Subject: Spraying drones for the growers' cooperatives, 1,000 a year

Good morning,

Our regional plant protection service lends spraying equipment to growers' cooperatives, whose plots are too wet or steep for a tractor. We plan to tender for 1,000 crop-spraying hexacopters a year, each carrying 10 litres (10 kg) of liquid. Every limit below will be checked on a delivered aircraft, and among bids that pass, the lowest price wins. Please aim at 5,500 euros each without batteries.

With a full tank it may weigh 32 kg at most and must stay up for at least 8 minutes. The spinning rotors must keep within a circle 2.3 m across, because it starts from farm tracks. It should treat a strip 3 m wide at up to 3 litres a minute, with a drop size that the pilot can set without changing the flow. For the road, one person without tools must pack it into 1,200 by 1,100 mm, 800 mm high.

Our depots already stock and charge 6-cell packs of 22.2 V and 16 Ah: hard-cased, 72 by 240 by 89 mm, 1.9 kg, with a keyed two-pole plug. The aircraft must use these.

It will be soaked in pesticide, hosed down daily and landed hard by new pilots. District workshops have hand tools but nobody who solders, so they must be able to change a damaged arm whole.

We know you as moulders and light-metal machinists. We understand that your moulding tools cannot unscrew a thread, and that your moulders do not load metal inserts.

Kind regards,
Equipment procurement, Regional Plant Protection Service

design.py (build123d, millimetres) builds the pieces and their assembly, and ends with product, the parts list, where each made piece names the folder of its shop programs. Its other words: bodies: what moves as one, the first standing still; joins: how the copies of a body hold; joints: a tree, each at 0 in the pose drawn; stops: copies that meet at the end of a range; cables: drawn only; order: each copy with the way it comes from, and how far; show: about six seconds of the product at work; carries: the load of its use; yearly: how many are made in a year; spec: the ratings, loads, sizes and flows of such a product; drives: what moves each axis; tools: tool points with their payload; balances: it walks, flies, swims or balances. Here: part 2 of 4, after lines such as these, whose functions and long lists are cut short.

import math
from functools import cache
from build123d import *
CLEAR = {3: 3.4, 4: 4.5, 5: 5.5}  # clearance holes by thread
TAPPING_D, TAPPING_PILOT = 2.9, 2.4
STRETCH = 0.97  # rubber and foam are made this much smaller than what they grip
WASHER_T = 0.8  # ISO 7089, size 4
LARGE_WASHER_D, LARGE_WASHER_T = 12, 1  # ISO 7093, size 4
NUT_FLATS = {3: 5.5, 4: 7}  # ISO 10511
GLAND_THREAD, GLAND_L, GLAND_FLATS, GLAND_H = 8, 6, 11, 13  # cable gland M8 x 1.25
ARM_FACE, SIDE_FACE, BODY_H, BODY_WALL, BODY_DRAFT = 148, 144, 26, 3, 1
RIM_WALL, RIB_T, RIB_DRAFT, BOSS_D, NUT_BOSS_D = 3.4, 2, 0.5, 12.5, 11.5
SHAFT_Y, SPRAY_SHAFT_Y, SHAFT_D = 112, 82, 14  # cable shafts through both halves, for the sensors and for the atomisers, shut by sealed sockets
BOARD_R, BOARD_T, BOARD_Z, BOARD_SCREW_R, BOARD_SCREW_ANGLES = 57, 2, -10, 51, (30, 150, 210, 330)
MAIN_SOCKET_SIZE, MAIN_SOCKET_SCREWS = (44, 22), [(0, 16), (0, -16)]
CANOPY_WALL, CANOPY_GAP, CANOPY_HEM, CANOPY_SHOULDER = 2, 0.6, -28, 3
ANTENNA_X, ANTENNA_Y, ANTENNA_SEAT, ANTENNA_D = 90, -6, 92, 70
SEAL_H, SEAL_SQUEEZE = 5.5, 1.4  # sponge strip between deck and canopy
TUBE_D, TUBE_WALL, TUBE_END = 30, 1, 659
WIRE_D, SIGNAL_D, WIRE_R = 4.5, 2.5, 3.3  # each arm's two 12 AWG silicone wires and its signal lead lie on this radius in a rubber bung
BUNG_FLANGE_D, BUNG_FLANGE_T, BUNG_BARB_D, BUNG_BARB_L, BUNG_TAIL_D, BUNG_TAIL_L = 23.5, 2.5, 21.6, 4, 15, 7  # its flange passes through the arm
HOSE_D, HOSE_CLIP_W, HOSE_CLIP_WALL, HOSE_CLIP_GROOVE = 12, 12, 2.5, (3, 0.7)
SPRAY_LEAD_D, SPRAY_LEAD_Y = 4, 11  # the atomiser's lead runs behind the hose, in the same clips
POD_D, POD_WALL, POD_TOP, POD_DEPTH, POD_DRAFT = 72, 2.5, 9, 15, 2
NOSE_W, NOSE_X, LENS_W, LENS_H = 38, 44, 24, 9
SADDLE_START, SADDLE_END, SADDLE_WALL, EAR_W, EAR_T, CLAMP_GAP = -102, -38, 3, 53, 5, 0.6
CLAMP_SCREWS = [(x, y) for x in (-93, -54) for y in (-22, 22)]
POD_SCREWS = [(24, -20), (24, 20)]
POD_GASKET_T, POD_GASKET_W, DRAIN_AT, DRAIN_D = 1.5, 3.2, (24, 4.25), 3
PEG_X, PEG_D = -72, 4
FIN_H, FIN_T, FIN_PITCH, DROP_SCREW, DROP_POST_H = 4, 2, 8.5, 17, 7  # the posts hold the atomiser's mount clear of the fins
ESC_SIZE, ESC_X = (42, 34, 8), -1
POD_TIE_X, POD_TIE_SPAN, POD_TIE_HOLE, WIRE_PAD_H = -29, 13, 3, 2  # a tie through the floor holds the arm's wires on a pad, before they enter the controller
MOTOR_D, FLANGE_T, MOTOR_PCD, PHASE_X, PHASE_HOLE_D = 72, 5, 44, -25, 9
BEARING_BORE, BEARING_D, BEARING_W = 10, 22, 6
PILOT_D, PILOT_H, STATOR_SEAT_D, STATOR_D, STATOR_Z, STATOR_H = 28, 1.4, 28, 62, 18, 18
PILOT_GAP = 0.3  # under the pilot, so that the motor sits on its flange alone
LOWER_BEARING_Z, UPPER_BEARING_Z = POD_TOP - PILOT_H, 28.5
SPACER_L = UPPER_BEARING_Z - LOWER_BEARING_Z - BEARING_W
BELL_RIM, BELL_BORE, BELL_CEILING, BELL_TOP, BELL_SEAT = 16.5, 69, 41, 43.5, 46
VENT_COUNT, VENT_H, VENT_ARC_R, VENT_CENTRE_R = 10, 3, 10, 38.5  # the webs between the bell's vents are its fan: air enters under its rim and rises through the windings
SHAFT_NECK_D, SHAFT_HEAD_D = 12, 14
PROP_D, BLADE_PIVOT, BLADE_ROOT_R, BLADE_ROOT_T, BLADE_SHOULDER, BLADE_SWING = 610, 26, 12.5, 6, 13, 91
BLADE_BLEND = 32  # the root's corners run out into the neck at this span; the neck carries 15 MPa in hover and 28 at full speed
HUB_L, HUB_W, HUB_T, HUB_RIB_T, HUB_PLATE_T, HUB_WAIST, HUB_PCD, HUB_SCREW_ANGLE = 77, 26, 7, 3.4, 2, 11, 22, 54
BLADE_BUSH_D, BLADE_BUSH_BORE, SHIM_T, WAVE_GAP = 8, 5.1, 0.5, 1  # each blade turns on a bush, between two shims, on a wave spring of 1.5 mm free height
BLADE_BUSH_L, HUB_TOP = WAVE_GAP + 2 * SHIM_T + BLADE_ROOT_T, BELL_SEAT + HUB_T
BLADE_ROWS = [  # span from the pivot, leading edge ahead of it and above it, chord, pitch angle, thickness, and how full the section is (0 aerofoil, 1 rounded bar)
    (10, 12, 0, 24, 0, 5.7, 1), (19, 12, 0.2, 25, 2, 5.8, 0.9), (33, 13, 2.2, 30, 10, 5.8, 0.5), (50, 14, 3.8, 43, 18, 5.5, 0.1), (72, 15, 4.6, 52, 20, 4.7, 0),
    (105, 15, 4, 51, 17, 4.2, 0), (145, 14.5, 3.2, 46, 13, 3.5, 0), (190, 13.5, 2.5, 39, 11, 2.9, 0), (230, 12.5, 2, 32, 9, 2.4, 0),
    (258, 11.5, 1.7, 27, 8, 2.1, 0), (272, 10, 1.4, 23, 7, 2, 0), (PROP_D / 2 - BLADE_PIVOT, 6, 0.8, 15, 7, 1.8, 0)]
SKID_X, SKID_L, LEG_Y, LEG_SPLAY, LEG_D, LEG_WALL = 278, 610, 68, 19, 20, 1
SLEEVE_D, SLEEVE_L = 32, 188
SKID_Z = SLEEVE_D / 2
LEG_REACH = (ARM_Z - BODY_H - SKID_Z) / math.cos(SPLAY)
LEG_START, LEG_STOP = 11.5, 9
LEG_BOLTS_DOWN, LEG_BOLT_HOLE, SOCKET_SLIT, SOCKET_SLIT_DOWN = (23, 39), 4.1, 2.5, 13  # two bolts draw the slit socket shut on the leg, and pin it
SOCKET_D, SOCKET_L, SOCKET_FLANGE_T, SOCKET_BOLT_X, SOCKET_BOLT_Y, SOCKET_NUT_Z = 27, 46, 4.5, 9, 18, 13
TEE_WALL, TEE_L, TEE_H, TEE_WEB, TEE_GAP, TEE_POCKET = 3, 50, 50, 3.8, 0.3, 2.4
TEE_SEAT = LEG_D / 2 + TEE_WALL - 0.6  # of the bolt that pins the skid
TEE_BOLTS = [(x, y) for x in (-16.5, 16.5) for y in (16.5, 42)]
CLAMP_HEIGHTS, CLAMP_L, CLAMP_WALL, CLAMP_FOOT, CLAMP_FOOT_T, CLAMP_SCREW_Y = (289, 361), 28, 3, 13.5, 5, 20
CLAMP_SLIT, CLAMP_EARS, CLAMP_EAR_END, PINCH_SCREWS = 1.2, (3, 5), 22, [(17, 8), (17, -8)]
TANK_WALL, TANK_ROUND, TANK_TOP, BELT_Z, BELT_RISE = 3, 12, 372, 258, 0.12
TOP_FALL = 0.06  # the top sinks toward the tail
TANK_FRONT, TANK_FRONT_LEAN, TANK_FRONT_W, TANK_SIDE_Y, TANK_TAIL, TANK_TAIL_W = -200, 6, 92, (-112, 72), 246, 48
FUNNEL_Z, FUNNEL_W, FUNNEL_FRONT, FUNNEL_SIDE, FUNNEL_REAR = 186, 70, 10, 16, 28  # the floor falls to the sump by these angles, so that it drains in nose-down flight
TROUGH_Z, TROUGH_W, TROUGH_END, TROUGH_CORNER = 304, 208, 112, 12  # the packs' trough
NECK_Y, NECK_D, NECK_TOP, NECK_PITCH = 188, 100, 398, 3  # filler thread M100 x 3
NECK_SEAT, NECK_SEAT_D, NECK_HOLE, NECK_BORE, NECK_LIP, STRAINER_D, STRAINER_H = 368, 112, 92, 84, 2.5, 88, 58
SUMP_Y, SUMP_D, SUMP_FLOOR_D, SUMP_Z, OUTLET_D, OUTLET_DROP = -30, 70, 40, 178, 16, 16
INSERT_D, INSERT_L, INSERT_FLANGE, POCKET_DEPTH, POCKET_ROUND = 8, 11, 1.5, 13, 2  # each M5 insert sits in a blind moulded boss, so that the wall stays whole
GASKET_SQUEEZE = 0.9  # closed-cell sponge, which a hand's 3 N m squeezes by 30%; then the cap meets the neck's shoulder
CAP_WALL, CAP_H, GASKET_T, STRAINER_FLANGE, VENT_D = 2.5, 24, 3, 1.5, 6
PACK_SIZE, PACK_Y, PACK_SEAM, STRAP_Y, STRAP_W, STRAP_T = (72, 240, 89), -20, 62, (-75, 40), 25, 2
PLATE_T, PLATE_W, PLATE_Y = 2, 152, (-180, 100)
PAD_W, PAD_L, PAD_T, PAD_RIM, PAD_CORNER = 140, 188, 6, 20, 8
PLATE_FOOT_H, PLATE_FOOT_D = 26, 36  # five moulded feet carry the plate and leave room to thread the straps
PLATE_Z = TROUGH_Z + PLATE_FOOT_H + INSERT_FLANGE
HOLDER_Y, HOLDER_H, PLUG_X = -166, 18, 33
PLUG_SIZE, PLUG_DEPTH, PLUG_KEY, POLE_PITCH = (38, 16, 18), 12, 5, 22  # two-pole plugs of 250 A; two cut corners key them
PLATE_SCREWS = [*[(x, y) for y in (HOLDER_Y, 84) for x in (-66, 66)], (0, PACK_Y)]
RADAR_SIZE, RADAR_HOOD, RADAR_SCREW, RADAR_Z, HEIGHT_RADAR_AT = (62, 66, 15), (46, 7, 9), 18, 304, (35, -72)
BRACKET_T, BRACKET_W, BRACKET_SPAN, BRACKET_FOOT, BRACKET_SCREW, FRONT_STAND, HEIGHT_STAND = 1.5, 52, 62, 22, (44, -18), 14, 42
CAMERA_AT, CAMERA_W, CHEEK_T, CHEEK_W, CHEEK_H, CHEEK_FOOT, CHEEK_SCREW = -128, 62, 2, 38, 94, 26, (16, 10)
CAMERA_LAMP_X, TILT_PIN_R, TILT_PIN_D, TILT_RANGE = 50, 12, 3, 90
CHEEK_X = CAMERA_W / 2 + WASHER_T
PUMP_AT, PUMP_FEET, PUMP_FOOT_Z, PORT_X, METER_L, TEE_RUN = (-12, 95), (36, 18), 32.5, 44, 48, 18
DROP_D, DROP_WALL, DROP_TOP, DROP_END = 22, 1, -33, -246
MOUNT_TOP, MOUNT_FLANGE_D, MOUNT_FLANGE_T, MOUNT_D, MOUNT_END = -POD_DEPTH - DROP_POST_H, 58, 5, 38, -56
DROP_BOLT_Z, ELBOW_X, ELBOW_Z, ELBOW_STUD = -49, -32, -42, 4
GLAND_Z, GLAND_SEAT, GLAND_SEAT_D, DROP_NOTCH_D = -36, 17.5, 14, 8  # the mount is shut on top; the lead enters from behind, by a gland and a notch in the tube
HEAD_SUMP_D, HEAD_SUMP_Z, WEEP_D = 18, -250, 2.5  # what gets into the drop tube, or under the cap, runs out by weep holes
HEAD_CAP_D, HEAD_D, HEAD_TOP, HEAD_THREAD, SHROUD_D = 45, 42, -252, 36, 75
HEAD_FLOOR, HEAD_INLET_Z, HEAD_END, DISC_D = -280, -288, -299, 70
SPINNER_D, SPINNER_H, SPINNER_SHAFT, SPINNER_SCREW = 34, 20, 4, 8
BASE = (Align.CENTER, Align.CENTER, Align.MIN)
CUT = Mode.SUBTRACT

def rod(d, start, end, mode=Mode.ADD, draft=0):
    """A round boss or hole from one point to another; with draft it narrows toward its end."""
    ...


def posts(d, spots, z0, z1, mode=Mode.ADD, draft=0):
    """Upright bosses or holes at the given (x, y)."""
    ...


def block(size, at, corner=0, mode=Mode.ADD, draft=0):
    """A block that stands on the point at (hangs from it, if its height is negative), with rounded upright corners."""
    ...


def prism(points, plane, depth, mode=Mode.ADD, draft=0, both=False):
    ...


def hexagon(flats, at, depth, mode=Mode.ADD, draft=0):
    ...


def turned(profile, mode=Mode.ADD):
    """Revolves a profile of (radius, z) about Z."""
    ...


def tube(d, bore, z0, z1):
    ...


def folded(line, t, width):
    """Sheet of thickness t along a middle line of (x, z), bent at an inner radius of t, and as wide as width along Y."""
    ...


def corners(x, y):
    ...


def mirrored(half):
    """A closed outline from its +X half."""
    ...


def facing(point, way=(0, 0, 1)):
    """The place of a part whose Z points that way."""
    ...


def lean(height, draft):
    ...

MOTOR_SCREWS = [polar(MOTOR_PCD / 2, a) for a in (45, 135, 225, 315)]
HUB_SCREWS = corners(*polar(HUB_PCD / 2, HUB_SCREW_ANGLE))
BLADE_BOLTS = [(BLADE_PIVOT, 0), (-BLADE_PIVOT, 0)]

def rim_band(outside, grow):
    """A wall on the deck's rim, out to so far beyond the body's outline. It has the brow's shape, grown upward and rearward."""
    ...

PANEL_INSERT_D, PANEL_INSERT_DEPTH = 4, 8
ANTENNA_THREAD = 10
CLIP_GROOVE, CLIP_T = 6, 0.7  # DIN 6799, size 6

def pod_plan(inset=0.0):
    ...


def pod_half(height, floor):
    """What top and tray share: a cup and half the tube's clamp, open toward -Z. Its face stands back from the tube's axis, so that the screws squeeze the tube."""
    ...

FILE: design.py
@cache
def make_pod_top(finished=True):
    with BuildPart() as top:
        add(pod_half(POD_TOP, 3))
        rod(PILOT_D + 0.4, (0, 0, POD_TOP), (0, 0, POD_TOP - PILOT_H - PILOT_GAP), CUT, draft=4)
        for x, d in ((PHASE_X, PHASE_HOLE_D), (0, BEARING_D - 3)):
            rod(d + 0.5, (x, 0, POD_TOP), (x, 0, POD_TOP - 4), CUT, draft=4)
        if finished:
            posts(CLEAR[3], CLAMP_SCREWS + MOTOR_SCREWS, 0, POD_TOP, CUT)
            posts(3, POD_SCREWS, 0, POD_TOP, CUT)
    return top.part


GATE_PAD, POD_TIE_HOLES = 14, [(POD_TIE_X, way * POD_TIE_SPAN / 2) for way in (1, -1)]


def lens_window():
    with BuildPart() as window:
        prism(mirrored([(LENS_W / 2 + 0.5, CLAMP_GAP), (LENS_W / 2 - 0.5, CLAMP_GAP + LENS_H)]), Plane.YZ.offset(NOSE_X - 6), 10)
    return window.part


@cache
def make_pod_tray(finished=True):
    """Built floor up; it hangs floor down, and its fins cool the controller."""
    with BuildPart() as tray:
        add(pod_half(POD_DEPTH, POD_WALL))
        for k in range(-3, 4):
            length = 2 * math.sqrt((POD_D / 2 - 3) ** 2 - (k * FIN_PITCH) ** 2) - 12
            block((length, FIN_T + 0.4, FIN_H), (0 if abs(k) < 3 else -2, k * FIN_PITCH, POD_DEPTH), 0.9, draft=3)
        posts(8.4, corners(DROP_SCREW, DROP_SCREW), POD_DEPTH, POD_DEPTH + DROP_POST_H, draft=3)
        block((9, POD_TIE_SPAN + 6, -WIRE_PAD_H), (POD_TIE_X - 1, 0, POD_DEPTH - POD_WALL), 1, draft=3)
        block((GATE_PAD, 2, 1.4), (0, POD_D / 2 - 1, CLAMP_GAP))
        posts(PEG_D + 0.1, [(PEG_X, 0)], TUBE_D / 2 + 1, TUBE_D / 2 - 2, draft=4)
        add(lens_window(), mode=CUT)
        if finished:
            posts(POD_TIE_HOLE, POD_TIE_HOLES, 0, POD_DEPTH, CUT)
            posts(DRAIN_D, [DRAIN_AT], POD_DEPTH - POD_WALL, POD_DEPTH, CUT)
            posts(CLEAR[3], POD_SCREWS, 0, POD_DEPTH, CUT)
            posts(3, CLAMP_SCREWS, 0, EAR_T, CUT)
            posts(3, corners(DROP_SCREW, DROP_SCREW), POD_DEPTH - POD_WALL, POD_DEPTH + DROP_POST_H, CUT)
    return tray.part


@cache
def make_pod_gasket():
    """Keeps spray out of the joint of top and tray. The pod is not sealed: it is open to the arm and drains through its floor, and the controller is potted."""
    with BuildPart() as gasket:
        with BuildSketch():
            add(pod_plan())
            add(pod_plan(POD_GASKET_W), mode=CUT)
            with Locations((-POD_D / 2, 0)):
                Rectangle(20, 24, mode=CUT)
            with Locations(*POD_SCREWS):
                Circle(CLEAR[3] / 2 + POD_GASKET_W - 0.1)
                Circle(CLEAR[3] / 2, mode=CUT)
        extrude(amount=POD_GASKET_T)
    return gasket.part


@cache
def make_pod_lens():
    """Lets out the controller's navigation light; its flange lies inside the tray's wall."""
    with BuildPart() as lens:
        block((LENS_W + 3, LENS_H + 1.5, 1.5), (0, 0.85, -1.5), 0.5)
        prism(mirrored([(LENS_W / 2 + 0.4, -LENS_H / 2 + 0.1), (LENS_W / 2 - 0.55, LENS_H / 2 - 0.1)]), Plane.XY, 4, draft=1)
        block((LENS_W - 5, LENS_H - 4, 3.5), (0, 0, -1.5), 1, CUT, draft=2)
    return lens.part


FLANGE_TOP, TUBE_TOP, LIP_Z = POD_TOP + FLANGE_T, STATOR_Z + STATOR_H, UPPER_BEARING_Z + BEARING_W
BEARING_SEAT_R = BEARING_D / 2 + 0.01
MOTOR_BASE_PROFILE = [  # bearing seat for 6900, 22 H7 at its upper limit: the outer rings slide in, and are set in retaining compound
    (BEARING_D / 2 - 1.5, TUBE_TOP), (STATOR_SEAT_D / 2 - 0.5, TUBE_TOP), (STATOR_SEAT_D / 2, TUBE_TOP - 0.5), (STATOR_SEAT_D / 2, STATOR_Z), (STATOR_SEAT_D / 2 + 2, STATOR_Z),
    (STATOR_SEAT_D / 2 + 2, FLANGE_TOP), (MOTOR_D / 2 - 2, FLANGE_TOP), (MOTOR_D / 2, FLANGE_TOP - 2), (MOTOR_D / 2, POD_TOP), (PILOT_D / 2, POD_TOP), (PILOT_D / 2, LOWER_BEARING_Z + 0.3),
    (PILOT_D / 2 - 0.3, LOWER_BEARING_Z), (BEARING_D / 2 + 0.4, LOWER_BEARING_Z), (BEARING_SEAT_R, LOWER_BEARING_Z + 0.4), (BEARING_SEAT_R, LIP_Z), (BEARING_D / 2 - 1.5, LIP_Z)]


@cache
def make_motor_base():
    with BuildPart() as base:
        turned(MOTOR_BASE_PROFILE)
        posts(3, MOTOR_SCREWS, POD_TOP, FLANGE_TOP, CUT)
        posts(PHASE_HOLE_D, [(PHASE_X, 0)], POD_TOP, FLANGE_TOP, CUT)
    return base.part


SPACER_SIZE, INNER_SPACER_SIZE = (BEARING_D - 0.1, BEARING_D - 3), (13, BEARING_BORE + 0.2)  # outside and bore; both are of one length, so that the balls carry no preload


def spacer_profile(d, bore):
    return [(bore / 2, SPACER_L), (d / 2 - 0.3, SPACER_L), (d / 2, SPACER_L - 0.3), (d / 2, 0), (bore / 2, 0)]


@cache
def make_bearing_spacer():
    with BuildPart() as spacer:
        turned(spacer_profile(*SPACER_SIZE))
    return spacer.part


@cache
def make_inner_spacer():
    """The shaft's screw clamps it between the inner rings."""
    with BuildPart() as spacer:
        turned(spacer_profile(*INNER_SPACER_SIZE))
    return spacer.part


MAGNET_TOP = TUBE_TOP + 1
BELL_PROFILE = [
    (SHAFT_NECK_D / 2, BELL_SEAT), (22, BELL_SEAT), (25, BELL_TOP), (MOTOR_D / 2 - 1.5, BELL_TOP), (MOTOR_D / 2, BELL_TOP - 1.5), (MOTOR_D / 2, BELL_RIM), (BELL_BORE / 2 + 0.4, BELL_RIM),
    (BELL_BORE / 2, BELL_RIM + 0.4), (BELL_BORE / 2, MAGNET_TOP), (BELL_BORE / 2 - 3, MAGNET_TOP), (BELL_BORE / 2 - 3, BELL_CEILING), (SHAFT_NECK_D / 2, BELL_CEILING)]


@cache
def make_motor_bell():
    with BuildPart() as bell:
        turned(BELL_PROFILE)
        posts(3, HUB_SCREWS, BELL_CEILING, BELL_SEAT, CUT)
        with PolarLocations(VENT_CENTRE_R, VENT_COUNT):
            rod(2 * VENT_ARC_R, (0, 0, BELL_CEILING - VENT_H), (0, 0, BELL_CEILING), CUT)
    return bell.part


NECK_R, JOURNAL_R, END_SCREW_DEPTH = SHAFT_NECK_D / 2 + 0.018, BEARING_BORE / 2 + 0.002, 14
SHAFT_END = LOWER_BEARING_Z + 0.3  # short of the lower bearing's face, so that the washer bears on the ring
SHAFT_PROFILE = [  # journals for 6900, 10 k5; the neck, 12 s6, is pressed into the bell; the head takes the thrust and pilots the hub
    (0, BELL_SEAT + 2.5), (SHAFT_HEAD_D / 2 - 0.5, BELL_SEAT + 2.5), (SHAFT_HEAD_D / 2, BELL_SEAT + 2), (SHAFT_HEAD_D / 2, BELL_SEAT), (NECK_R, BELL_SEAT), (NECK_R, LIP_Z + 0.3), (NECK_R - 0.3, LIP_Z),
    (JOURNAL_R, LIP_Z), (JOURNAL_R, SHAFT_END + 0.5), (JOURNAL_R - 0.5, SHAFT_END), (0, SHAFT_END)]


@cache
def make_motor_shaft():
    with BuildPart() as shaft:
        turned(SHAFT_PROFILE)
        posts(4, [(0, 0)], SHAFT_END, SHAFT_END + END_SCREW_DEPTH - 4, CUT)
        posts(3.3, [(0, 0)], SHAFT_END, SHAFT_END + END_SCREW_DEPTH, CUT)
    return shaft.part


@cache
def make_prop_hub(finished=True):
    """Its two ribs end the blades' swing."""
    with BuildPart() as hub:
        with BuildSketch():
            SlotOverall(HUB_L, HUB_W)
        extrude(amount=HUB_T, taper=2)
        for way in (1, -1):
            block((HUB_RIB_T, HUB_W - 3, 6), (way * (BLADE_PIVOT - BLADE_ROOT_R - 0.2 - HUB_RIB_T / 2), 0, HUB_T), 0.8, draft=2)
        rod(SHAFT_HEAD_D + 0.2, (0, 0, 0), (0, 0, HUB_T), CUT, draft=-2)
        if finished:
            posts(CLEAR[3], HUB_SCREWS, 0, HUB_T, CUT)
            posts(5, BLADE_BOLTS, 0, HUB_T, CUT)
    return hub.part


@cache
def make_hub_plate():
    """Ties the two blade bolts together. Its waist lets a key reach the hub's screws, so that the propeller comes off whole."""
    with BuildPart() as plate:
        with BuildSketch():
            Rectangle(2 * BLADE_PIVOT, HUB_WAIST)
            with Locations(*BLADE_BOLTS):
                Circle(HUB_W / 2 - 2)
            fillet(vertices().filter_by_position(Axis.X, -BLADE_PIVOT + 5, BLADE_PIVOT - 5).filter_by(lambda corner: abs(corner.Y) > 1), 3)
            with Locations(*BLADE_BOLTS):
                Circle(5.2 / 2, mode=CUT)
        extrude(amount=HUB_PLATE_T)
    return plate.part


BLADE_BUSH_PROFILE = [(BLADE_BUSH_BORE / 2, BLADE_BUSH_L), (BLADE_BUSH_D / 2 - 0.2, BLADE_BUSH_L), (BLADE_BUSH_D / 2, BLADE_BUSH_L - 0.2), (BLADE_BUSH_D / 2, 0), (BLADE_BUSH_BORE / 2, 0)]


@cache
def make_blade_bush():
    """The bolt draws it tight between hub and plate, and it takes the blade's pull of 2 kN."""
    with BuildPart() as bush:
        turned(BLADE_BUSH_PROFILE)
    return bush.part


def blade_line(row, hand, side):
    """Points (y, z) of a blade section from nose to tail: its back (side 1), its camber line (0) or its face (-1)."""
    span, ahead, above, chord, pitch, thick, full = row
    camber, turn, points = 0.04 * chord * (1 - full), math.radians(pitch), []
    for u, bar in ((0, 0), (0.02, 0.21), (0.1, 0.41), (0.3, 0.5), (0.55, 0.5), (0.8, 0.46), (1, 0.3)):
        foil = max(thick * 1.3 * math.sqrt(u) * (1 - u), 0.5 * (u > 0.5))
        v = 4 * camber * u * (1 - u) + side * (foil * (1 - full) + thick * bar * full)
        points.append((hand * (ahead - u * chord * math.cos(turn) - v * math.sin(turn)), above - u * chord * math.sin(turn) + v * math.cos(turn)))
    return points


def root_section(span, wide, thick):
    """A section of the blade's root, drafted from its middle plane."""
    edge = wide / 2 - lean(thick / 2, 1)
    with BuildSketch(Plane.YZ.offset(span)) as section:
        Polygon(*mirrored([(edge, -thick / 2), (wide / 2, 0), (edge, thick / 2)]), align=None)
    return section.sketch


def blade(hand):
    """A blade along +X from its pivot; hand 1 lifts when it turns anticlockwise."""
    with BuildPart() as part:
        sections = []
        for row in BLADE_ROWS:
            with BuildSketch(Plane.YZ.offset(row[0])) as section:
                with BuildLine():
                    skin = Spline(*blade_line(row, hand, 1)[::-1], *blade_line(row, hand, -1)[1:])
                    Line(skin @ 1, skin @ 0)
                make_face()
            sections.append(section.sketch)
        loft()
        with BuildSketch():
            Circle(BLADE_ROOT_R)
            Rectangle(BLADE_SHOULDER, 2 * BLADE_ROOT_R, align=(Align.MIN, Align.CENTER))
        extrude(amount=BLADE_ROOT_T / 2, taper=1, both=True)
        shoulder = BLADE_SHOULDER - lean(BLADE_ROOT_T / 2, 1)
        loft([root_section(shoulder, 2 * BLADE_ROOT_R, BLADE_ROOT_T), root_section(BLADE_BLEND, 1.4 * BLADE_ROOT_R, BLADE_ROOT_T / 3)], ruled=True)
        posts(BLADE_BUSH_D + 0.2, [(0, 0)], -BLADE_ROOT_T, BLADE_ROOT_T, CUT)
    return part.part


@cache
def make_blade_ccw():
    return blade(1)


@cache
def make_blade_cw():
    with BuildPart() as part:
        add(make_blade_ccw())
        mirror(about=Plane.XZ, mode=Mode.REPLACE)
    return part.part


# Landing gear


SOCKET_FACE = Plane(Rot(0, LEG_SPLAY, 0))  # the tub's underside, as the leg's socket sees it
SOCKET_BOLTS, SOCKET_RISE, SOCKET_DRAFT = corners(SOCKET_BOLT_X, SOCKET_BOLT_Y), 8, 0.6


def socket_flat(down):
    """From the leg's axis to where a bolt's head or nut seats, so far down the socket."""
    return SOCKET_D / 2 - lean(SOCKET_RISE + down - 3.8, SOCKET_DRAFT)


@cache
def make_leg_socket(finished=True):
    """Slit in the plane of the splay, so that each half takes the leg's moment on edge. Its bore is milled true, since a drafted one would not grip."""
    with BuildPart() as socket:
        block((33, 49, -26), (0, 0, 11), 5, draft=1)
        split(bisect_by=SOCKET_FACE.offset(-SOCKET_FLANGE_T), keep=Keep.TOP)
        with BuildSketch(Plane.XY.offset(SOCKET_RISE)):
            Circle(SOCKET_D / 2 + 0.3)
            Rectangle(10, SOCKET_D)
            Rectangle(2 * SOCKET_D, SOCKET_D, mode=Mode.INTERSECT)
        extrude(amount=-SOCKET_RISE - SOCKET_L, taper=SOCKET_DRAFT)
        split(bisect_by=SOCKET_FACE, keep=Keep.BOTTOM)
        rod(LEG_D - 1.4, (0, 0, -LEG_STOP), (0, 0, -SOCKET_L), CUT, draft=-0.8)
        rod(LEG_D + 2, (0, 0, -SOCKET_L), (0, 0, -SOCKET_L + 1.5), CUT, draft=45)
        rod(LEG_D - 2, (0, 0, SOCKET_RISE), (0, 0, -LEG_STOP), CUT, draft=1)
        with BuildSketch(Plane.YZ):
            Polygon(*mirrored([(SOCKET_SLIT / 2, -SOCKET_SLIT_DOWN), (SOCKET_SLIT / 2 + lean(SOCKET_L - SOCKET_SLIT_DOWN, SOCKET_DRAFT), -SOCKET_L)]), align=None)
            fillet(vertices().group_by(Axis.Y)[-1], 1)
        extrude(amount=SOCKET_D, both=True, mode=CUT)
        if finished:
            rod(LEG_D, (0, 0, -LEG_STOP), (0, 0, -SOCKET_L), CUT)
            for down in LEG_BOLTS_DOWN:
                rod(CLEAR[4], (0, -SOCKET_D, -down), (0, SOCKET_D, -down), CUT)
            with Locations(SOCKET_FACE):
                posts(CLEAR[4], SOCKET_BOLTS, 1, -SOCKET_FLANGE_T - 1, CUT)
    return socket.part


@cache
def make_leg():
    with BuildPart() as leg:
        tube(LEG_D, LEG_D - 2 * LEG_WALL, LEG_START, LEG_REACH - LEG_STOP)
        for down in LEG_BOLTS_DOWN:
            rod(LEG_BOLT_HOLE, (0, -LEG_D, LEG_REACH - down), (0, LEG_D, LEG_REACH - down), CUT)
    return leg.part


def tee_seats():
    with BuildPart() as seats:
        rod(LEG_D, (-TEE_L, 0, 0), (TEE_L, 0, 0))
        rod(LEG_D, (0, 4, 0), (0, 2 * TEE_H, 0))
    return seats.part


@cache
def make_tee_half():
    """Two of them squeeze the skid (along X) and the leg (along Y). Each pocket holds a locknut, or lets a screw's head turn."""
    outside = LEG_D + 2 * TEE_WALL
    with BuildPart() as half:
        rod(outside, (-TEE_L, 0, 0), (TEE_L, 0, 0))
        rod(outside - 0.2, (0, 0, 0), (0, 2 * TEE_H, 0))
        block((43, TEE_H - 4, TEE_WEB), (0, TEE_H / 2 - 1, 0), 5, draft=2)
        for at, seat in [*((at, TEE_WEB) for at in TEE_BOLTS), ((0, 0), TEE_SEAT)]:
            posts(9.4, [at], seat - 2, seat + TEE_POCKET, draft=2)
            hexagon(NUT_FLATS[3] + 0.2, (*at, seat), 2 * TEE_POCKET, CUT, draft=-1)
        block((TEE_L, TEE_H + outside, outside), (0, (TEE_H - outside) / 2, TEE_GAP), mode=Mode.INTERSECT, draft=2)
        add(tee_seats(), mode=CUT)
        posts(CLEAR[3], TEE_BOLTS + [(0, 0)], 0, TEE_SEAT, CUT)
    return half.part


@cache
def make_skid():
    with BuildPart() as skid:
        tube(LEG_D, LEG_D - 2 * LEG_WALL, -SKID_L / 2, SKID_L / 2)
        for z in (LEG_Y, -LEG_Y):
            rod(CLEAR[3], (-LEG_D, 0, z), (LEG_D, 0, z), CUT)
    return skid.part


@cache
def make_skid_sleeve():
    with BuildPart() as sleeve:
        tube(SLEEVE_D, STRETCH * LEG_D, -SLEEVE_L, 0)
    return sleeve.part


@cache
def make_skid_plug():
    bore = LEG_D / 2 - LEG_WALL
    with BuildPart() as plug:
        turned([(0, 3), (9, 3), (11.8, 1.5), (12, 0), (bore / STRETCH, 0), (bore / STRETCH, -3), (bore - 0.4, -12), (bore - 2, -12), (bore - 2.4, 0.5), (0, 0.5)])
    return plug.part


EAR_FRONT, EAR_BACK = -CLAMP_SLIT / 2 - CLAMP_EARS[0], CLAMP_SLIT / 2 + CLAMP_EARS[1]


@cache
def make_tank_clamp(finished=True):
    """Two screws through its outboard ears draw its slit shut on the leg; its foot (-X) is screwed to the tank."""
    with BuildPart() as clamp:
        with BuildSketch():
            Circle(LEG_D / 2 + CLAMP_WALL)
            with Locations((-CLAMP_FOOT, 0)):
                Rectangle(CLAMP_FOOT_T, CLAMP_SCREW_Y + 8, align=(Align.MIN, Align.MIN))
            with Locations((0, EAR_FRONT)):
                Rectangle(CLAMP_EAR_END, EAR_BACK - EAR_FRONT, align=(Align.MIN, Align.MIN))
            Circle(LEG_D / 2, mode=CUT)
        extrude(amount=CLAMP_L / 2, both=True)
        if finished:
            block((CLAMP_EAR_END, CLAMP_SLIT, CLAMP_L), (CLAMP_EAR_END / 2 + 1, 0, -CLAMP_L / 2), mode=CUT)
            rod(CLEAR[5], (-CLAMP_FOOT, CLAMP_SCREW_Y, 0), (0, CLAMP_SCREW_Y, 0), CUT)
            for x, z in PINCH_SCREWS:
                rod(CLEAR[3], (x, EAR_FRONT, z), (x, 0, z), CUT)
                rod(3, (x, 0, z), (x, EAR_BACK, z), CUT)
    return clamp.part


# Tank


LEGS = [Rot(0, 0, turn) * Pos(SKID_X, y, SKID_Z) * Rot(0, -LEG_SPLAY, 0) for turn in (0, 180) for y in (-LEG_Y, LEG_Y)]
CLAMPS = [leg * Pos(0, 0, height) * Rot(180 * (k % 2), 0, 0) for k, leg in enumerate(LEGS) for height in CLAMP_HEIGHTS]


def belt(x, y):
    return Vector(x, y, BELT_Z + BELT_RISE * y)


FUNNEL = Pos(0, SUMP_Y, FUNNEL_Z)
FRONT_FLOOR, REAR_FLOOR = FUNNEL * Rot(-FUNNEL_FRONT, 0, 0), FUNNEL * Rot(FUNNEL_REAR, 0, 0)
FLOORS = [FRONT_FLOOR, REAR_FLOOR, *[FUNNEL * Pos(way * FUNNEL_W / 2, 0) * Rot(0, -way * FUNNEL_SIDE, 0) for way in (1, -1)]]

@cache
def tank_core():
    """The tank less its rounding. Its sides lie parallel to the legs."""
    side = Plane(LEGS[0] * Pos(-CLAMP_FOOT - INSERT_FLANGE - TANK_ROUND, 0, 0) * Rot(0, 90, 0))
    side_x = lambda y: side.origin.X - lean(belt(0, y).Z - side.origin.Z, LEG_SPLAY)
    line = [(-TANK_FRONT_W, TANK_FRONT), (TANK_FRONT_W, TANK_FRONT), *[(side_x(y), y) for y in TANK_SIDE_Y], (TANK_TAIL_W, TANK_TAIL), (-TANK_TAIL_W, TANK_TAIL)]
    leans = [(TANK_FRONT_LEAN, 40), (24, 48), (None, 52), (3, 55), (2, 55)]  # of each face above and below the widest line
    with BuildPart() as core:
        block((500, 600, 300), (0, 0, FUNNEL_Z))
        for floor in FLOORS:
            split(bisect_by=Plane(floor).offset(TANK_ROUND), keep=Keep.TOP)
        split(bisect_by=Plane((0, 0, TANK_TOP), z_dir=(0, TOP_FALL, 1)).offset(-TANK_ROUND), keep=Keep.BOTTOM)
        for start, end, pair in zip(line, line[1:], leans):
            along = (belt(*end) - belt(*start)).normalized()
            out = Vector(along.Y, -along.X).normalized()
            for angle, way in zip(pair, (1, -1)):
                normal = along.cross(Vector(0, 0, way) - out * lean(1, angle)) * way if angle else side.z_dir
                for x in {1, -1} if abs(normal.X) > 0.01 else {1}:
                    split(bisect_by=Plane(belt(x * start[0], start[1]), z_dir=(x * normal.X, normal.Y, normal.Z)), keep=Keep.BOTTOM)
        with BuildPart(mode=CUT):
            half, floor = TROUGH_W / 2 + TANK_ROUND, TROUGH_Z - TANK_ROUND
            prism(mirrored([(half - TROUGH_CORNER, floor), (half + 0.6, floor + TROUGH_CORNER), (half + 5, floor + 100)]), Plane.XZ, 300, both=True)
            split(bisect_by=Plane((0, TROUGH_END, TROUGH_Z), z_dir=(0, 1, -0.1)).offset(TANK_ROUND), keep=Keep.BOTTOM)
            split(bisect_by=Plane((0, TROUGH_END + TANK_ROUND - TROUGH_CORNER, floor), z_dir=(0, 1, -1)), keep=Keep.BOTTOM)
            for way in (1, -1):
                split(bisect_by=Plane((way * half, TROUGH_END + TANK_ROUND - TROUGH_CORNER - 2, floor), z_dir=(way, 1, -0.15)), keep=Keep.BOTTOM)
    return core.part


FRONT_FACE = Pos(belt(0, TANK_FRONT)) * Rot(90 - TANK_FRONT_LEAN, 0, 0) * Pos(0, RADAR_Z - belt(0, TANK_FRONT).Z, TANK_ROUND + INSERT_FLANGE)
RADAR_BRACKETS = [FRONT_FACE, FRONT_FLOOR * Pos(*HEIGHT_RADAR_AT, -INSERT_FLANGE) * Rot(0, 180, 0)]
BRACKET_SCREWS = [(way * BRACKET_SCREW[0], BRACKET_SCREW[1]) for way in (1, -1)]
CAMERA_PIVOT = FRONT_FLOOR * Pos(0, CAMERA_AT, -INSERT_FLANGE - CHEEK_H)
CHEEKS = [CAMERA_PIVOT * Rot(0, 0, turn) * Pos(CHEEK_X, 0, 0) for turn in (0, 180)]
CHEEK_SCREWS = [(CHEEK_SCREW[0], CHEEK_SCREW[1]), (CHEEK_SCREW[0], -CHEEK_SCREW[1])]
PUMP = REAR_FLOOR * Pos(*PUMP_AT, -INSERT_FLANGE - PUMP_FOOT_Z)
DOWN = Rot(180, 0, 0)
# The tank's inserts, each on its flange's face with Z pointing out
CLAMP_INSERTS = [clamp * facing((-CLAMP_FOOT, CLAMP_SCREW_Y, 0), (1, 0, 0)) for clamp in CLAMPS]
PLATE_INSERTS = [Pos(x, y, PLATE_Z) for x, y in PLATE_SCREWS]
RADAR_INSERTS = [bracket * Pos(*spot) for bracket in RADAR_BRACKETS for spot in BRACKET_SCREWS]
CHEEK_INSERTS = [cheek * Pos(*spot, CHEEK_H) * DOWN for cheek in CHEEKS for spot in CHEEK_SCREWS]
PUMP_INSERTS = [PUMP * Pos(x, y, PUMP_FOOT_Z) * DOWN for x, y in corners(*PUMP_FEET)]
TANK_INSERTS = CLAMP_INSERTS + PLATE_INSERTS + RADAR_INSERTS + CHEEK_INSERTS + PUMP_INSERTS


def insert_room(cover):
    """An insert's blind pocket, formed on a pin; with a cover, the boss that the melt forms round that pin."""
    with BuildPart() as room:
        rod(INSERT_D + 2 * cover, (0, 0, 0), (0, 0, -INSERT_FLANGE - POCKET_DEPTH - cover))
        fillet(edges().sort_by(Axis.Z)[0], POCKET_ROUND + 1.1 * cover)
        if cover:
            rod(INSERT_D + 2 * cover + 2.3, (0, 0, 0.2 - INSERT_FLANGE - cover), (0, 0, -1.8 - INSERT_FLANGE - cover), draft=45)
    return room.part


@cache
def tank_form(inset):
    """The tank as a solid with the filler's seat, the sump and the battery plate's feet, smaller all round by inset."""
    seat, top, ease = NECK_SEAT_D / 2, TANK_TOP - TOP_FALL * NECK_Y, inset * 0.6
    with BuildPart() as filler:
        turned([(0, top - 14), (seat + 6 - 1.1 * inset, top - 14), (seat - 0.7 * inset, NECK_SEAT - inset), (0, NECK_SEAT - inset)])
    with BuildPart() as sump:
        turned([(0, SUMP_Z + 30 + inset), (SUMP_D / 2 - ease, SUMP_Z + 30 + inset), (SUMP_FLOOR_D / 2 - ease, SUMP_Z + inset), (0, SUMP_Z + inset)])
        fillet(edges().sort_by(Axis.Z)[0], 7 - inset)
    with BuildPart() as foot:
        rod(PLATE_FOOT_D - 2 * inset, (0, 0, PLATE_FOOT_H - inset), (0, 0, -8), draft=-4)
        fillet(edges().sort_by(Axis.Z)[-1], 6 - inset)
        if inset:
            rod(PLATE_FOOT_D + 2 * lean(PLATE_FOOT_H, 4) - 0.7 * inset, (0, 0, -0.2 - inset), (0, 0, 2.2 - inset), draft=45)
    with BuildPart() as form:
        add(tank_core())
        offset(amount=TANK_ROUND - inset, kind=Kind.ARC)
        add([Pos(0, NECK_Y) * filler.part, Pos(0, SUMP_Y) * sump.part, *[Pos(x, y, TROUGH_Z) * foot.part for x, y in PLATE_SCREWS]])
        add([at * insert_room(inset) for at in TANK_INSERTS], mode=CUT)
    return form.part


@cache
def make_tank():
    """Only the filler and the outlet pass through its wall."""
    with BuildPart() as tank:
        add(tank_form(0))
        add(tank_form(TANK_WALL), mode=CUT)
        posts(NECK_HOLE, [(0, NECK_Y)], NECK_SEAT, NECK_SEAT - TANK_WALL - 1, CUT)
        posts(OUTLET_D, [(0, SUMP_Y)], SUMP_Z - 1, SUMP_Z + 5, CUT)
    return tank.part


CAP_CEILING, CAP_MINOR = NECK_TOP + NECK_LIP + GASKET_T - GASKET_SQUEEZE, NECK_D - 1.08 * NECK_PITCH
GASKET_SEAT, GASKET_D, CAP_RUN_OUT = 96, 97, 1.5 * NECK_PITCH


@cache
def make_tank_cap(finished=True):
    """Z = 0 is its ceiling, which presses the gasket on the neck's lip."""
    inside, skirt = NECK_D / 2, CAP_WALL - CAP_H
    bore = [(GASKET_SEAT / 2, 0), (GASKET_SEAT / 2 + 0.045, -CAP_RUN_OUT), *([(inside, -CAP_RUN_OUT), (inside, skirt)] if finished else [(CAP_MINOR / 2 - 0.1, skirt)])]
    with BuildPart() as cap:
        turned([(VENT_D / 2, 0), *bore, (inside + CAP_WALL + 0.3, skirt), (inside + CAP_WALL, 1.2), (inside + 1.2, CAP_WALL), (VENT_D / 2, CAP_WALL)])
        with PolarLocations(inside + CAP_WALL - 0.3, 12):
            rod(4, (0, 0, skirt), (0, 0, 0), draft=1)
        with BuildSketch(Plane.XY.offset(CAP_WALL)):
            with PolarLocations(inside / 2 + 4, 4, start_angle=45):
                SlotOverall(inside - 16, 2.2)
        extrude(amount=5, taper=3)
    return cap.part


@cache
def make_cap_gasket():
    with BuildPart() as gasket:
        tube(GASKET_D, NECK_BORE, 0, GASKET_T)
    return gasket.part


@cache
def make_battery_plate():
    with BuildPart() as plate:
        with BuildSketch():
            with Locations((0, sum(PLATE_Y) / 2)):
                RectangleRounded(PLATE_W, PLATE_Y[1] - PLATE_Y[0], 6)
            with Locations(*[(x * PLATE_W / 2, y) for x in (1, -1) for y in STRAP_Y]):
                Rectangle(PLATE_W - 2 * PACK_SIZE[0], STRAP_W + 2, mode=CUT)
            for way in (1, -1):
                with Locations(*[(way * 32, -130 + 22 * k) for k in range(10)]):
                    SlotOverall(54, 9, rotation=way * 30, mode=CUT)
            with Locations(*PLATE_SCREWS):
                Circle(CLEAR[5] / 2, mode=CUT)
        extrude(amount=PLATE_T)
    return plate.part


@cache
def make_battery_pad():
    """Lifts the packs over the screws' heads."""
    with BuildPart() as pad:
        block((PAD_W, PAD_L, PAD_T), (0, 0, 0), PAD_CORNER)
        block((PAD_W - 2 * PAD_RIM, PAD_L - 2 * PAD_RIM, PAD_T), (0, 0, 0), PAD_CORNER, CUT)
    return pad.part


def hat_line(stand):
    """The middle line of a radar's bracket: two feet, two walls and the radar's seat."""
    half = BRACKET_SPAN / 2
    return mirrored([(-half - BRACKET_FOOT, BRACKET_T / 2), (-half, BRACKET_T / 2), (-half, stand - BRACKET_T / 2)])


RADAR_SCREWS = corners(RADAR_SCREW, RADAR_SCREW)


def radar_bracket(stand):
    with BuildPart() as bracket:
        folded(hat_line(stand), BRACKET_T, BRACKET_W)
        posts(CLEAR[5], BRACKET_SCREWS, 0, BRACKET_T, CUT)
        posts(CLEAR[3], RADAR_SCREWS, stand - BRACKET_T, stand, CUT)
    return bracket.part


@cache
def make_front_bracket():
    return radar_bracket(FRONT_STAND)


@cache
def make_height_bracket():
    return radar_bracket(HEIGHT_STAND)


CHEEK_LINE = [(CHEEK_T / 2, -CHEEK_W / 2), (CHEEK_T / 2, CHEEK_H - CHEEK_T / 2), (CHEEK_FOOT, CHEEK_H - CHEEK_T / 2)]


def cheek_cuts():
    """What is cut from a cheek's upright, seen along X from the pivot: its round end, the pivot's hole and the slot that limits the tilt."""
    with BuildSketch() as cuts:
        Rectangle(CHEEK_W, CHEEK_W / 2, align=(Align.CENTER, Align.MAX))
        Circle(CHEEK_W / 2, mode=CUT)
        Circle(CLEAR[4] / 2)
        SlotArc(tilt_arc(), TILT_PIN_D + 0.3)
    return cuts.sketch


def tilt_arc():
    with BuildLine() as arc:
        CenterArc((0, 0), TILT_PIN_R, 90 - TILT_RANGE / 2, TILT_RANGE)
    return arc.edge()


@cache
def make_camera_cheek():
    with BuildPart() as cheek:
        folded(CHEEK_LINE, CHEEK_T, CHEEK_W)
        extrude(Plane.YZ * cheek_cuts(), CHEEK_T, both=True, mode=CUT)
        posts(CLEAR[5], CHEEK_SCREWS, CHEEK_H - CHEEK_T, CHEEK_H, CUT)
    return cheek.part


# Atomisers


DROP_SEAT_R = DROP_D / 2 + 0.05
MOUNT_PROFILE = [
    (0, MOUNT_TOP), (MOUNT_FLANGE_D / 2, MOUNT_TOP), (MOUNT_FLANGE_D / 2, MOUNT_TOP - MOUNT_FLANGE_T), (MOUNT_D / 2, MOUNT_TOP - MOUNT_FLANGE_T), (MOUNT_D / 2, MOUNT_END + 1.5),
    (MOUNT_D / 2 - 1.5, MOUNT_END), (DROP_SEAT_R + 0.6, MOUNT_END), (DROP_SEAT_R, MOUNT_END + 0.6), (DROP_SEAT_R, DROP_TOP), (0, DROP_TOP)]


@cache
def make_drop_mount():
    """Roofs the drop tube. Either hole along X takes the elbow or the knob, so that it fits both arms with its gland to the rear."""
    with BuildPart() as mount:
        turned(MOUNT_PROFILE)
        posts(CLEAR[3], corners(DROP_SCREW, DROP_SCREW), MOUNT_TOP, MOUNT_TOP - MOUNT_FLANGE_T, CUT)
        rod(ELBOW_STUD, (-MOUNT_D, 0, ELBOW_Z), (MOUNT_D, 0, ELBOW_Z), CUT)
        rod(4, (0, -MOUNT_D, DROP_BOLT_Z), (0, MOUNT_D, DROP_BOLT_Z), CUT)
        rod(GLAND_SEAT_D, (0, GLAND_SEAT, GLAND_Z), (0, MOUNT_D, GLAND_Z), CUT)
        rod(GLAND_THREAD, (0, GLAND_SEAT, GLAND_Z), (0, DROP_SEAT_R - 5, GLAND_Z), CUT)
    return mount.part


@cache
def make_drop_tube():
    with BuildPart() as drop:
        tube(DROP_D, DROP_D - 2 * DROP_WALL, DROP_END, DROP_TOP)
        rod(CLEAR[4], (0, -DROP_D, DROP_BOLT_Z), (0, DROP_D, DROP_BOLT_Z), CUT)
        rod(DROP_NOTCH_D, (0, 0, GLAND_Z), (0, DROP_D, GLAND_Z), CUT)
    return drop.part


HEAD_CAP_TOP, HEAD_THREAD_L, CAP_WEEP_Z = DROP_END + 14, 8, HEAD_SUMP_Z + WEEP_D / 2 + 0.1
HEAD_CAP_END = HEAD_TOP - HEAD_THREAD_L + 1
HEAD_CAP_PROFILE = [  # M36 x 1, with its relief
    (DROP_SEAT_R + 0.5, HEAD_CAP_TOP), (15, HEAD_CAP_TOP), (15, HEAD_TOP + 10), (HEAD_CAP_D / 2 - 1.5, HEAD_TOP + 10), (HEAD_CAP_D / 2, HEAD_TOP + 8.5), (HEAD_CAP_D / 2, HEAD_TOP),
    (HEAD_THREAD / 2 - 0.8, HEAD_TOP), (HEAD_THREAD / 2 - 0.8, HEAD_TOP - 2), (HEAD_THREAD / 2, HEAD_TOP - 2), (HEAD_THREAD / 2, HEAD_CAP_END + 0.8),
    (HEAD_THREAD / 2 - 0.8, HEAD_CAP_END), (GLAND_THREAD / 2, HEAD_CAP_END), (GLAND_THREAD / 2, HEAD_SUMP_Z), (HEAD_SUMP_D / 2, HEAD_SUMP_Z), (HEAD_SUMP_D / 2, DROP_END),
    (DROP_SEAT_R, DROP_END), (DROP_SEAT_R, HEAD_CAP_TOP - 0.5)]


@cache
def make_atomiser_cap():
    """The lead's gland stands in a sump under the drop tube, which drains to both sides."""
    with BuildPart() as cap:
        turned(HEAD_CAP_PROFILE)
        rod(WEEP_D, (-HEAD_CAP_D, 0, CAP_WEEP_Z), (HEAD_CAP_D, 0, CAP_WEEP_Z), CUT)
    return cap.part


COLLAR_BORE, HEAD_FLOOR_T, INLET_THREAD = 22, 3, 5
HEAD_PROFILE = [
    (HEAD_THREAD / 2, HEAD_TOP), (HEAD_D / 2, HEAD_TOP), (HEAD_D / 2, HEAD_END + 4.5), (SHROUD_D / 2 - 1, HEAD_END + 3), (SHROUD_D / 2, HEAD_END + 2), (SHROUD_D / 2, HEAD_END),
    (COLLAR_BORE / 2, HEAD_END), (COLLAR_BORE / 2, HEAD_FLOOR - HEAD_FLOOR_T), (3, HEAD_FLOOR - HEAD_FLOOR_T), (3, HEAD_FLOOR), (HEAD_THREAD / 2 - 0.5, HEAD_FLOOR),
    (HEAD_THREAD / 2 - 0.5, HEAD_TOP - HEAD_THREAD_L - 1), (HEAD_THREAD / 2, HEAD_TOP - HEAD_THREAD_L - 1)]
SPINNER_SCREWS, HEAD_WEEP_Z = [(0, SPINNER_SCREW), (0, -SPINNER_SCREW)], HEAD_FLOOR + WEEP_D / 2 + 0.1


@cache
def make_atomiser_housing():
    """The motor stands on its floor, which leads the heat to the liquid and the downwash. Under that, liquid enters the collar round the shaft and falls on the disc."""
    with BuildPart() as housing:
        turned(HEAD_PROFILE)
        posts(CLEAR[3], SPINNER_SCREWS, HEAD_FLOOR, HEAD_FLOOR - HEAD_FLOOR_T, CUT)
        rod(INLET_THREAD, (-HEAD_D, 0, HEAD_INLET_Z), (0, 0, HEAD_INLET_Z), CUT)
        rod(WEEP_D, (HEAD_D, 0, HEAD_WEEP_Z), (0, 0, HEAD_WEEP_Z), CUT)
    return housing.part


DISC_Z, DISC_HUB_TOP, DISC_SEAT, SHAFT_FLAT = HEAD_END - 5, HEAD_END + 7, 6, 1.6
DISC_UNDER = DISC_Z - 2


@cache
def make_atomiser_disc():
    """Its ribs fling the liquid off as a fine spray; its hub fits the flat of the motor's shaft, and a locknut keeps it on."""
    with BuildPart() as disc:
        turned([(0, DISC_UNDER), (DISC_D / 2, DISC_UNDER), (DISC_D / 2 - 0.1, DISC_Z), (4.6, DISC_Z), (4.3, DISC_HUB_TOP), (0, DISC_HUB_TOP)])
        for k in range(24):
            prism(mirrored([(0.6, DISC_Z), (0.45, DISC_Z + 2.5)]), Plane.YZ.rotated((0, 0, 15 * k)).offset(16), DISC_D / 2 - 17)
        with BuildSketch(Plane.XY.offset(DISC_HUB_TOP)):
            Circle(SPINNER_SHAFT / 2 - 0.02)
            split(bisect_by=Plane.YZ.offset(SHAFT_FLAT), keep=Keep.BOTTOM)
        extrude(amount=-DISC_SEAT, mode=CUT)
        rod(CLEAR[3], (0, 0, DISC_UNDER), (0, 0, DISC_HUB_TOP - DISC_SEAT), CUT, draft=1)
    return disc.part


# Bought parts


@cache
def cap_screw(d, length):
    """ISO 4762"""
    head, key = {3: (5.5, 2.5), 4: (7, 3), 5: (8.5, 4)}[d]
    with BuildPart() as screw:
        turned([(0, -length), (0.39 * d, -length), (d / 2, 0.12 * d - length), (d / 2, 0), (head / 2, 0), (head / 2, 0.9 * d), (0.45 * head, d), (0, d)])
        with BuildSketch(Plane.XY.offset(d)):
            RegularPolygon(key / 2, 6, major_radius=False)
        extrude(amount=-0.55 * d, mode=CUT)
    return screw.part


@cache
def washer_screw(d, length):
    """A cap screw with a captive washer"""
    with BuildPart() as screw:
        add(Pos(0, 0, WASHER_T) * cap_screw(d, length))
        rod(2.25 * d, (0, 0, 0), (0, 0, WASHER_T))
    return screw.part


@cache
def button_screw(d, length):
    """ISO 7380"""
    r, high = 0.95 * d, 0.55 * d
    with BuildPart() as screw:
        turned([(0, -length), (0.39 * d, -length), (d / 2, 0.12 * d - length), (d / 2, 0), (r, 0), (r, 0.15 * high), (0.9 * r, 0.4 * high), (0.4 * r, high), (0, high)])
        with BuildSketch(Plane.XY.offset(high)):
            RegularPolygon(0.3 * d, 6, major_radius=False)
        extrude(amount=-0.6 * high, mode=CUT)
    return screw.part


@cache
def tapping_screw(length):
    r = TAPPING_D / 2
    with BuildPart() as screw:
        turned([(0, -length), (0.3, -length), (r, 2.3 - length), (r, 0), (2.75, 0), (2.75, 1.4), (1.8, 2.4), (0, 2.4)])
    return screw.part


@cache
def nut(d):
    """ISO 10511; M10 is the thin nut of ISO 4035"""
    flats, gripped, high = {3: (5.5, 2.4, 4), 4: (7, 3.2, 5), 10: (16, 5, 5)}[d]
    with BuildPart() as part:
        hexagon(flats, (0, 0, 0), gripped)
        rod(0.9 * flats, (0, 0, 0), (0, 0, high))
        rod(d, (0, 0, 0), (0, 0, high), CUT)
    return part.part


@cache
def ring(bore, d, high):
    """Washers, shims and the rings of a bearing"""
    with BuildPart() as part:
        tube(d, bore, 0, high)
    return part.part


def washer():
    return ring(4.3, 9, WASHER_T)


def large_washer():
    return ring(4.3, LARGE_WASHER_D, LARGE_WASHER_T)


@cache
def o_ring(bore, cord):
    with BuildPart() as part:
        Torus((bore + cord) / 2, cord / 2)
    return part.part


@cache
def canopy_seal():
    """Stuck on the deck's rim and over its brow; the canopy's wall and visor squeeze it"""
    with BuildPart() as strip:
        add(rim_band(CANOPY_GAP + SEAL_SQUEEZE, SEAL_H))
        add(rim_band(2 * RIM_WALL, 0), mode=CUT)
    return strip.part


@cache
def panel_insert():
    with BuildPart() as insert:
        tube(PANEL_INSERT_D, 3, -4, 0)
    return insert.part


@cache
def e_clip():
    with BuildPart() as clip:
        tube(12, CLIP_GROOVE, 0, CLIP_T)
        prism([(0, -2.6), (6.5, -3.4), (6.5, 3.4), (0, 2.6)], Plane.XY, CLIP_T, CUT)
    return clip.part


@cache
def tank_insert():
    # Its knurl, 0.4 over the pocket, is left out
    with BuildPart() as insert:
        tube(INSERT_D, 5, -INSERT_FLANGE - INSERT_L, 0)
        tube(13, 5, -INSERT_FLANGE, 0)
    return insert.part


WINDING_Z = STATOR_Z - 2.3


@cache
def stator():
    with BuildPart() as part:
        with BuildSketch(Plane.XY.offset(STATOR_Z)):
            Circle(STATOR_D / 2)
            with PolarLocations(STATOR_D / 2 - 4, 24, start_angle=7.5):
                Rectangle(10, 1.2, mode=CUT)
            Circle(STATOR_SEAT_D / 2 + 0.025, mode=CUT)
        extrude(amount=STATOR_H)
        with PolarLocations(STATOR_D / 2 - 5.5, 24):
            with Locations((0, 0, STATOR_Z + STATOR_H / 2)):
                Box(7, 4.4, 2 * (STATOR_Z - WINDING_Z) + STATOR_H)
    return part.part


@cache
def magnet_ring():
    inside = STATOR_D / 2 + 0.4
    with BuildPart() as part:
        with BuildSketch(Plane.XY.offset(STATOR_Z - 1)):
            Circle(BELL_BORE / 2 - 0.03)
            Circle(inside, mode=CUT)
            with PolarLocations(inside, 28):
                Rectangle(3.4, 1.2, mode=CUT)
        extrude(amount=MAGNET_TOP - STATOR_Z + 1)
    return part.part


ESC_Z = POD_WALL - POD_DEPTH
WIRE_PAD_Z = ESC_Z + WIRE_PAD_H


@cache
def speed_controller():
    """Heat spreader, board, two capacitors, two rows of transistors, and the entry of the arm's wires"""
    long, wide, high = ESC_SIZE
    with BuildPart() as part:
        block((long, wide, 4), (0, 0, 0), 4)
        for y in (-11, 11):
            rod(high - 2, (-4, y, 5), (14, y, 5))
        with GridLocations(7, 7, 3, 2):
            with Locations((6, 0, 4)):
                Box(5, 5, 1.2, align=BASE)
        block((5, POD_TIE_SPAN + 2, WIRE_PAD_H + WIRE_D + 1), (2.5 - long / 2, 0, 0), 1)
    return part.part


@cache
def gland():
    """Its thread points to -Z"""
    with BuildPart() as part:
        rod(GLAND_THREAD, (0, 0, 0), (0, 0, -GLAND_L))
        turned([(0, 0), (GLAND_THREAD / 2 + 1, 0), (GLAND_THREAD / 2 + 1, GLAND_H - 2), (SPRAY_LEAD_D / 2 + 1, GLAND_H), (0, GLAND_H)])
        for z, high in ((0, 3), (5, 5)):
            hexagon(GLAND_FLATS, (0, 0, z), high)
        rod(SPRAY_LEAD_D, (0, 0, -GLAND_L), (0, 0, GLAND_H), CUT)
    return part.part


@cache
def cased(size):
    """A cased unit with a socket in each end"""
    with BuildPart() as case:
        block(size, (0, 0, 0), 3)
        chamfer(edges().group_by(Axis.Z)[-1], 1)
        for way in (1, -1):
            block((3, size[1] - 14, 5), (way * size[0] / 2, 0, size[2] / 2 - 2.5), mode=CUT)
    return case.part


PUCK_Z = 3.5


@cache
def antenna():
    r = ANTENNA_D / 2
    with BuildPart() as puck:
        turned([(0, -10), (ANTENNA_THREAD / 2, -10), (ANTENNA_THREAD / 2, 0), (10, 0), (10, PUCK_Z), (r, PUCK_Z), (r, PUCK_Z + 8), (r - 14, PUCK_Z + 10), (0, PUCK_Z + 10)])
        fillet(edges().filter_by(GeomType.CIRCLE).filter_by(lambda edge: edge.radius > r - 1), 3)
    return puck.part


@cache
def lamp(d, length):
    """A flanged lamp that is pushed into a hole of size d"""
    with BuildPart() as part:
        turned([(0, -length), (d / 2, -length), (d / 2, 0), (d / 2 + 1, 0), (d / 2 + 1, 0.8), (d / 4, 1.8), (0, 2)])
    return part.part


BUSH_L = 8


@cache
def cable_bush(hole, bore):
    stem, flange = hole / 2 + 0.15, hole / 2 + 1.5
    with BuildPart() as bush:
        turned([(bore / 2, 1), (flange, 1), (flange, 0), (stem, 0), (stem, -BUSH_L), (bore / 2, -BUSH_L)])
    return bush.part


@cache
def reflector():
    with BuildPart() as strip:
        block((46, 10, 2.5), (0, 0, 0), 2)
    return strip.part


OUTLET_L, OUTLET_H = 20, 8


@cache
def outlet_socket():
    with BuildPart() as socket:
        block((OUTLET_L - 4, 15.5, OUTLET_H), (OUTLET_L / 2 - 4, 0, 0), 1)
        block((7, 13, OUTLET_H - 2), (OUTLET_L - 7.5, 0, 1), mode=CUT)
    return socket.part


@cache
def outlet_plug():
    with BuildPart() as plug:
        block((7, 13.04, OUTLET_H - 2), (OUTLET_L - 7.5, 0, 1))
        block((8, 15.5, OUTLET_H), (OUTLET_L, 0, 0), 1)
    return plug.part


@cache
def pack():
    with BuildPart() as case:
        block(PACK_SIZE, (0, 0, 0))
        fillet(edges(), 4)
        with BuildSketch(Plane.XY.offset(PACK_SEAM)):
            Rectangle(*PACK_SIZE[:2])
            RectangleRounded(PACK_SIZE[0] - 2, PACK_SIZE[1] - 2, 3, mode=CUT)
        extrude(amount=2, mode=CUT)
    return case.part


@cache
def strap():
    wide, high = 2 * PACK_SIZE[0], PACK_SIZE[2] + PAD_T + PLATE_T
    with BuildPart() as loop:
        with BuildSketch(Plane.XZ):
            with Locations((0, high / 2)):
                RectangleRounded(wide + 2 * STRAP_T, high + 2 * STRAP_T, STRAP_T)
                Rectangle(wide, high, mode=CUT)
        extrude(amount=STRAP_W / 2, both=True)
    return loop.part


TIE_T, TIE_W, SMALL_TIE_W, HOSE_BUNDLE, LOOM_BUNDLE = 1, 3.6, 2.5, HOSE_D + 0.4, 9.4


@cache
def cable_tie(bundle, post=LEG_D):
    """Round a leg or a hose, and round what lies against its +X side"""
    reach = (post + bundle) / 2
    tangent = math.degrees(math.acos((post - bundle) / 2 / reach))
    with BuildPart() as tie:
        for grow, mode in ((TIE_T, Mode.ADD), (0, CUT)):
            with BuildSketch() as loop:
                with BuildLine():
                    leg = CenterArc((0, 0), post / 2 + grow, tangent, 360 - 2 * tangent)
                    held = CenterArc((reach, 0), bundle / 2 + grow, -tangent, 2 * tangent)
                    Line(leg @ 1, held @ 0)
                    Line(held @ 1, leg @ 0)
                make_face()
            extrude(loop.sketch, TIE_W / 2, both=True, mode=mode)
        block((4, 5, 6), (-post / 2 - 2.5, 0, -3), 0.5)
    return tie.part


@cache
def bung_tie():
    """Drawn tight into the bung's tail"""
    bore = BUNG_TAIL_D - 0.8
    with BuildPart() as tie:
        tube(bore + 2 * TIE_T, bore, -SMALL_TIE_W / 2, SMALL_TIE_W / 2)
        block((3.5, 4.5, 4.5), (bore / 2 + 2.25, 0, -2.25), 0.5)
    return tie.part


@cache
def pod_tie():
    """Under the tray's floor, up through its two holes and over the wires; Z = 0 is the floor's underside"""
    wide, high = POD_TIE_SPAN - TIE_T, POD_WALL + WIRE_PAD_H + WIRE_D
    with BuildPart() as tie:
        with BuildSketch(Plane.YZ):
            with Locations((0, high / 2)):
                RectangleRounded(wide + 2 * TIE_T, high + 2 * TIE_T, TIE_T + 0.3)
                RectangleRounded(wide, high, 0.3, mode=CUT)
        extrude(amount=SMALL_TIE_W / 2, both=True)
        block((4.5, 4.5, 3.5), (0, 0, high + 0.5), 0.5)
    return tie.part


HOLDER_EAR = 3


def plug_nose(x, z, mode=Mode.ADD):
    """The keyed nose of a two-pole plug, or the socket that takes it."""
    wide, deep = (size / 2 + 0.02 * (mode != CUT) for size in PLUG_SIZE[:2])
    prism(mirrored([(wide, -deep), (wide, deep - PLUG_KEY), (wide - PLUG_KEY, deep)]), Plane((x, 0, z - PLUG_DEPTH)), PLUG_DEPTH, mode)


@cache
def plug_holder():
    with BuildPart() as holder:
        block((PLATE_W - 4, 24, HOLDER_EAR), (0, 0, 0), 4)
        block((116, 22, HOLDER_H), (0, 0, 0), 4)
        for way in (1, -1):
            plug_nose(way * PLUG_X, HOLDER_H, CUT)
        posts(CLEAR[5], [(x, 0) for x, y in PLATE_SCREWS[:2]], 0, HOLDER_EAR, CUT)
    return holder.part


@cache
def battery_plug():
    wide, deep, high = PLUG_SIZE
    with BuildPart() as plug:
        plug_nose(0, 0)
        block((wide + 4, deep + 2, high), (0, 0, 0), 4, draft=4)
    return plug.part


MAIN_SOCKET_TOP, MAIN_SOCKET_MOUTH = BODY_WALL - BODY_H - BOARD_Z, BODY_WALL + 3


@cache
def main_socket():
    """Hangs from the board by its solder pins. Z points down from its flange, which is screwed to the well's floor on a gasket of its own."""
    with BuildPart() as socket:
        block((*MAIN_SOCKET_SIZE, MAIN_SOCKET_MOUTH - MAIN_SOCKET_TOP), (0, 0, MAIN_SOCKET_TOP), 3)
        block((MAIN_SOCKET_SIZE[0] + 8, 40, -7), (0, 0, 0), 5)
        plug_nose(0, MAIN_SOCKET_MOUTH, CUT)
        posts(3, MAIN_SOCKET_SCREWS, 0, -6, CUT)
    return socket.part


BULKHEAD_L, BULKHEAD_PLUG_L = 12, 26


@cache
def bulkhead_socket():
    """Its stem fills a cable shaft; Z points out"""
    with BuildPart() as socket:
        turned([(0, -BULKHEAD_L), (SHAFT_D / 2 - 0.2, -BULKHEAD_L), (SHAFT_D / 2 - 0.1, 0), (9.5, 0), (9.5, 2), (7.5, 2), (7.5, 10), (0, 10)])
        block((2, 2, 8), (7.3, 0, 2))
    return socket.part


@cache
def bulkhead_plug():
    with BuildPart() as plug:
        turned([(0, 10), (7.48, 10), (7.48, 2), (10, 2), (10, 14), (8, 15), (7, BULKHEAD_PLUG_L), (0, BULKHEAD_PLUG_L)])
        block((2.2, 2.2, 8), (7.3, 0, 2), mode=CUT)
    return plug.part
